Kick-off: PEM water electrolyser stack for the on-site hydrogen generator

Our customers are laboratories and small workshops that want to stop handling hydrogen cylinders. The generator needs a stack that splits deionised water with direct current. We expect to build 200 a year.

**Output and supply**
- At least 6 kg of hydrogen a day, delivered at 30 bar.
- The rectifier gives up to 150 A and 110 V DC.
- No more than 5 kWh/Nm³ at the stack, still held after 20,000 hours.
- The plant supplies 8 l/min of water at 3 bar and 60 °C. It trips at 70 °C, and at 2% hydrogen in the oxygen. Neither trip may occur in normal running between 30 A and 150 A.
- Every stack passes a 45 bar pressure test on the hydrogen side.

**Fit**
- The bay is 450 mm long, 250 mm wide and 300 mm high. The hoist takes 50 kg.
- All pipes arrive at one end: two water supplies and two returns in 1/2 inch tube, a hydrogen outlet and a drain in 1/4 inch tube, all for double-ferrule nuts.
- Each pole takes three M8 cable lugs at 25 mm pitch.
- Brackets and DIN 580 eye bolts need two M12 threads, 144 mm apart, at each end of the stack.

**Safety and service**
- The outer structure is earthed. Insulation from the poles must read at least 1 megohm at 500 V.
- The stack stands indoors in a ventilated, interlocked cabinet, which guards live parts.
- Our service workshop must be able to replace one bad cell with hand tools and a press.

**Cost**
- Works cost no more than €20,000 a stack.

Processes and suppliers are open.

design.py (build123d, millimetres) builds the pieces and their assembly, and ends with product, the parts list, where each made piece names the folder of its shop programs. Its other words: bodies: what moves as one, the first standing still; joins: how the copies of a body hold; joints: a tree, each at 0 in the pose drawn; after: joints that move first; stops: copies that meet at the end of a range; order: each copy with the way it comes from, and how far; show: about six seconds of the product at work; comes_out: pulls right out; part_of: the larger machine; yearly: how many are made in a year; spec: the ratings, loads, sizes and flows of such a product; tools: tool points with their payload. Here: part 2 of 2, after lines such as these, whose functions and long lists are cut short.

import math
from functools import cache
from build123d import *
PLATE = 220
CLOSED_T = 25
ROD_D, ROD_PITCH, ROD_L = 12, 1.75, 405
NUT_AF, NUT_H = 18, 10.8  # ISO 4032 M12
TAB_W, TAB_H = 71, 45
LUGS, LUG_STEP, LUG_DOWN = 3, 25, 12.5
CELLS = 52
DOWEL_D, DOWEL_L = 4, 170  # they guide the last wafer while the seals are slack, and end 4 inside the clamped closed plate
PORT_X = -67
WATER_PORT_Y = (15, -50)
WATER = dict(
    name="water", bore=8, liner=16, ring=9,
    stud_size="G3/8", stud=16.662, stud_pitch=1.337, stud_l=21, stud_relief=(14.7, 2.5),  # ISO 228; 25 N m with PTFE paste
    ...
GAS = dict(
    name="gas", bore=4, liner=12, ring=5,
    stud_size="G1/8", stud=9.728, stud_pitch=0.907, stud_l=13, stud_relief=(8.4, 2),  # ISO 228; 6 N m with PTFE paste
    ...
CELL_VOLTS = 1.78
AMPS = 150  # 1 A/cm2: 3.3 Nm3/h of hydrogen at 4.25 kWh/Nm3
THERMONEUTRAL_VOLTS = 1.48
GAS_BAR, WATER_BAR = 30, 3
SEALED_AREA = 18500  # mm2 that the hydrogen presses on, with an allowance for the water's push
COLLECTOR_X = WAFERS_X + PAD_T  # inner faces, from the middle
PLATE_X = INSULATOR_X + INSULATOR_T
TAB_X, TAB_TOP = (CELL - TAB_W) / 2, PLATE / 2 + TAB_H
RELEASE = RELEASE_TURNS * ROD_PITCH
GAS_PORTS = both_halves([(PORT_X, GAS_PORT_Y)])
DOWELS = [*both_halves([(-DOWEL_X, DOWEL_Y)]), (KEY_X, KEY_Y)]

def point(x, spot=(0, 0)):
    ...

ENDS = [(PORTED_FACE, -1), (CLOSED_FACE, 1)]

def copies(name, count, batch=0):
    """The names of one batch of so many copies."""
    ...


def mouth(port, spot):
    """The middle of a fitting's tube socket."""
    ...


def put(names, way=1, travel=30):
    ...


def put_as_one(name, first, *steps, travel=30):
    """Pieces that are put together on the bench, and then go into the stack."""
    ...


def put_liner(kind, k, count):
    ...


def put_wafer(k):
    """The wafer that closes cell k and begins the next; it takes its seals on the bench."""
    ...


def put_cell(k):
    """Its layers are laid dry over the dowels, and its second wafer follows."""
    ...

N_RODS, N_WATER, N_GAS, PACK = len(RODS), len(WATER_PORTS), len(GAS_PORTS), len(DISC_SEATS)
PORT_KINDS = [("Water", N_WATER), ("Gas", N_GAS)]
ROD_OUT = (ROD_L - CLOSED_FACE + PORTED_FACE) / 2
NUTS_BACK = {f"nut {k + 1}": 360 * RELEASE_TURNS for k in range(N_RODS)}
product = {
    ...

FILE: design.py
    # The ported plate takes its fittings face up, and is turned over on a stand; the stack is built upright on it and closed
    # in a press. The steps are given for the stack as it lies
    "order": [
        {"put": ["Ported end plate-1"]},
        *[put([f"{kind} seal ring-{k + 1}", f"{kind} seal lip-{k + 1}"], -1) for kind, count in PORT_KINDS for k in range(count)],
        put(copies("Water fitting", N_WATER) + copies("Gas fitting", N_GAS), -1),
        *[step for kind, count in PORT_KINDS for k in range(count) for step in put_liner(kind, k + 1, count)],
        put(copies("Cell dowel", len(DOWELS))),
        *[put([f"{name}-1"], travel=DOWEL_L) for name in ("Ported insulator", "Positive collector", "Ported contact pad")],
        *put_wafer(0),
        *[step for k in range(1, CELLS + 1) for step in put_cell(k)],
        *[put([f"{name}-1"], travel=2 * CLOSED_T) for name in ("Closed contact pad", "Negative collector", "Closed insulator", "Closed end plate")],
        *[step for k in range(1, N_RODS + 1) for step in put_as_one(f"sleeved rod {k}", f"Tie rod-{k}", put([f"Rod sleeve-{k}"], travel=ROD_L), travel=ROD_L)],
        *[put(names, out, ROD_OUT + NUT_H) for end, (_, out) in enumerate(ENDS) for names in (
            copies("Thrust washer", N_RODS, end), *[copies("Disc spring", N_RODS, end * PACK + k) for k in range(PACK)], copies("Nut", N_RODS, end))],
    ],
    "show": [
        {"move": NUTS_BACK, "seconds": 2},
        {"move": {"closed end": RELEASE, "insulator": 2 * RELEASE / 3, "collector": RELEASE / 3}, "seconds": 1.2},
        {"move": {"closed end": 0, "insulator": 0, "collector": 0}, "seconds": 1.2},
        {"move": dict.fromkeys(NUTS_BACK, 0), "seconds": 2},
    ],
    # One supply: 93 V DC, 150 A from the plant's rectifier, by M8 lugs on the two tabs. The current runs from the positive
    # collector through pad, anode end wafer, 52 cells, cathode end wafer and pad to the negative collector. Each end plate is
    # earthed at one of its M12 edge holes. The stack carries no cable, sensor or valve of its own: the fuse, the relief valves,
    # the trips (low water flow, water over 70 C, under 30 A at pressure, 2% hydrogen in the oxygen) and the interlocked, vented
    # cabinet round the bare cell edges and tabs are the plant's.
    "spec": {
        "size": [ROD_L, PLATE, PLATE + TAB_H],
        "grams": 41000,
        "volts": round(CELLS * CELL_VOLTS), "amps": AMPS, "hz": 0, "ka": 2, "bil_kv": 1.5,
        "watts": round(CELLS * CELL_VOLTS * AMPS),
        "watts_lost": round(CELLS * (CELL_VOLTS - THERMONEUTRAL_VOLTS) * AMPS),
        "cooling": "water", "ip": "IP00",
        "mates": [
            ["Positive collector-1", "lug M8", point(-COLLECTOR_X, (TAB_X, TAB_TOP - LUG_DOWN)), [1, 0, 0]],
            ["Negative collector-1", "lug M8", point(COLLECTOR_X, (-TAB_X, TAB_TOP - LUG_DOWN)), [-1, 0, 0]],
            ["Ported end plate-1", "M12"], ["Closed end plate-1", "M12"],
            *[[name, WATER["nose_size"]] for name in copies("Water fitting", N_WATER)],
            *[[name, GAS["nose_size"]] for name in copies("Gas fitting", N_GAS)],
        ],
        "swap": {"pull": [0, 0, 1], "grip": "Ported end plate-1", "live": False, "tools": True},  # on an eye bolt in each end plate's top edge
        # The water leaves with the oxygen. The hydrogen arises in the cells and has no inlet; its "in" is the drain
        "flows": [
            *[{"of": "water", "bar": WATER_BAR, "in": mouth(WATER, (PORT_X, y)), "out": mouth(WATER, (-PORT_X, -y))} for y in WATER_PORT_Y],
            {"of": "hydrogen", "bar": GAS_BAR, "in": mouth(GAS, GAS_PORTS[1]), "out": mouth(GAS, GAS_PORTS[0])},
        ],
        # The first load is the hydrogen's push, which is spread over the cells. With the clamp, each end plate bears
        # 118 kN cold and 160 to 180 kN hot at full pressure
        "loads": [
            {"on": "Closed end plate-1", "newtons": GAS_BAR * SEALED_AREA / 10, "way": [1, 0, 0], "at": point(PLATE_X)},
            {"in": "Gas liner-1", "bar": GAS_BAR},
            {"in": "Gas fitting-1", "bar": GAS_BAR},
        ],
    },
}
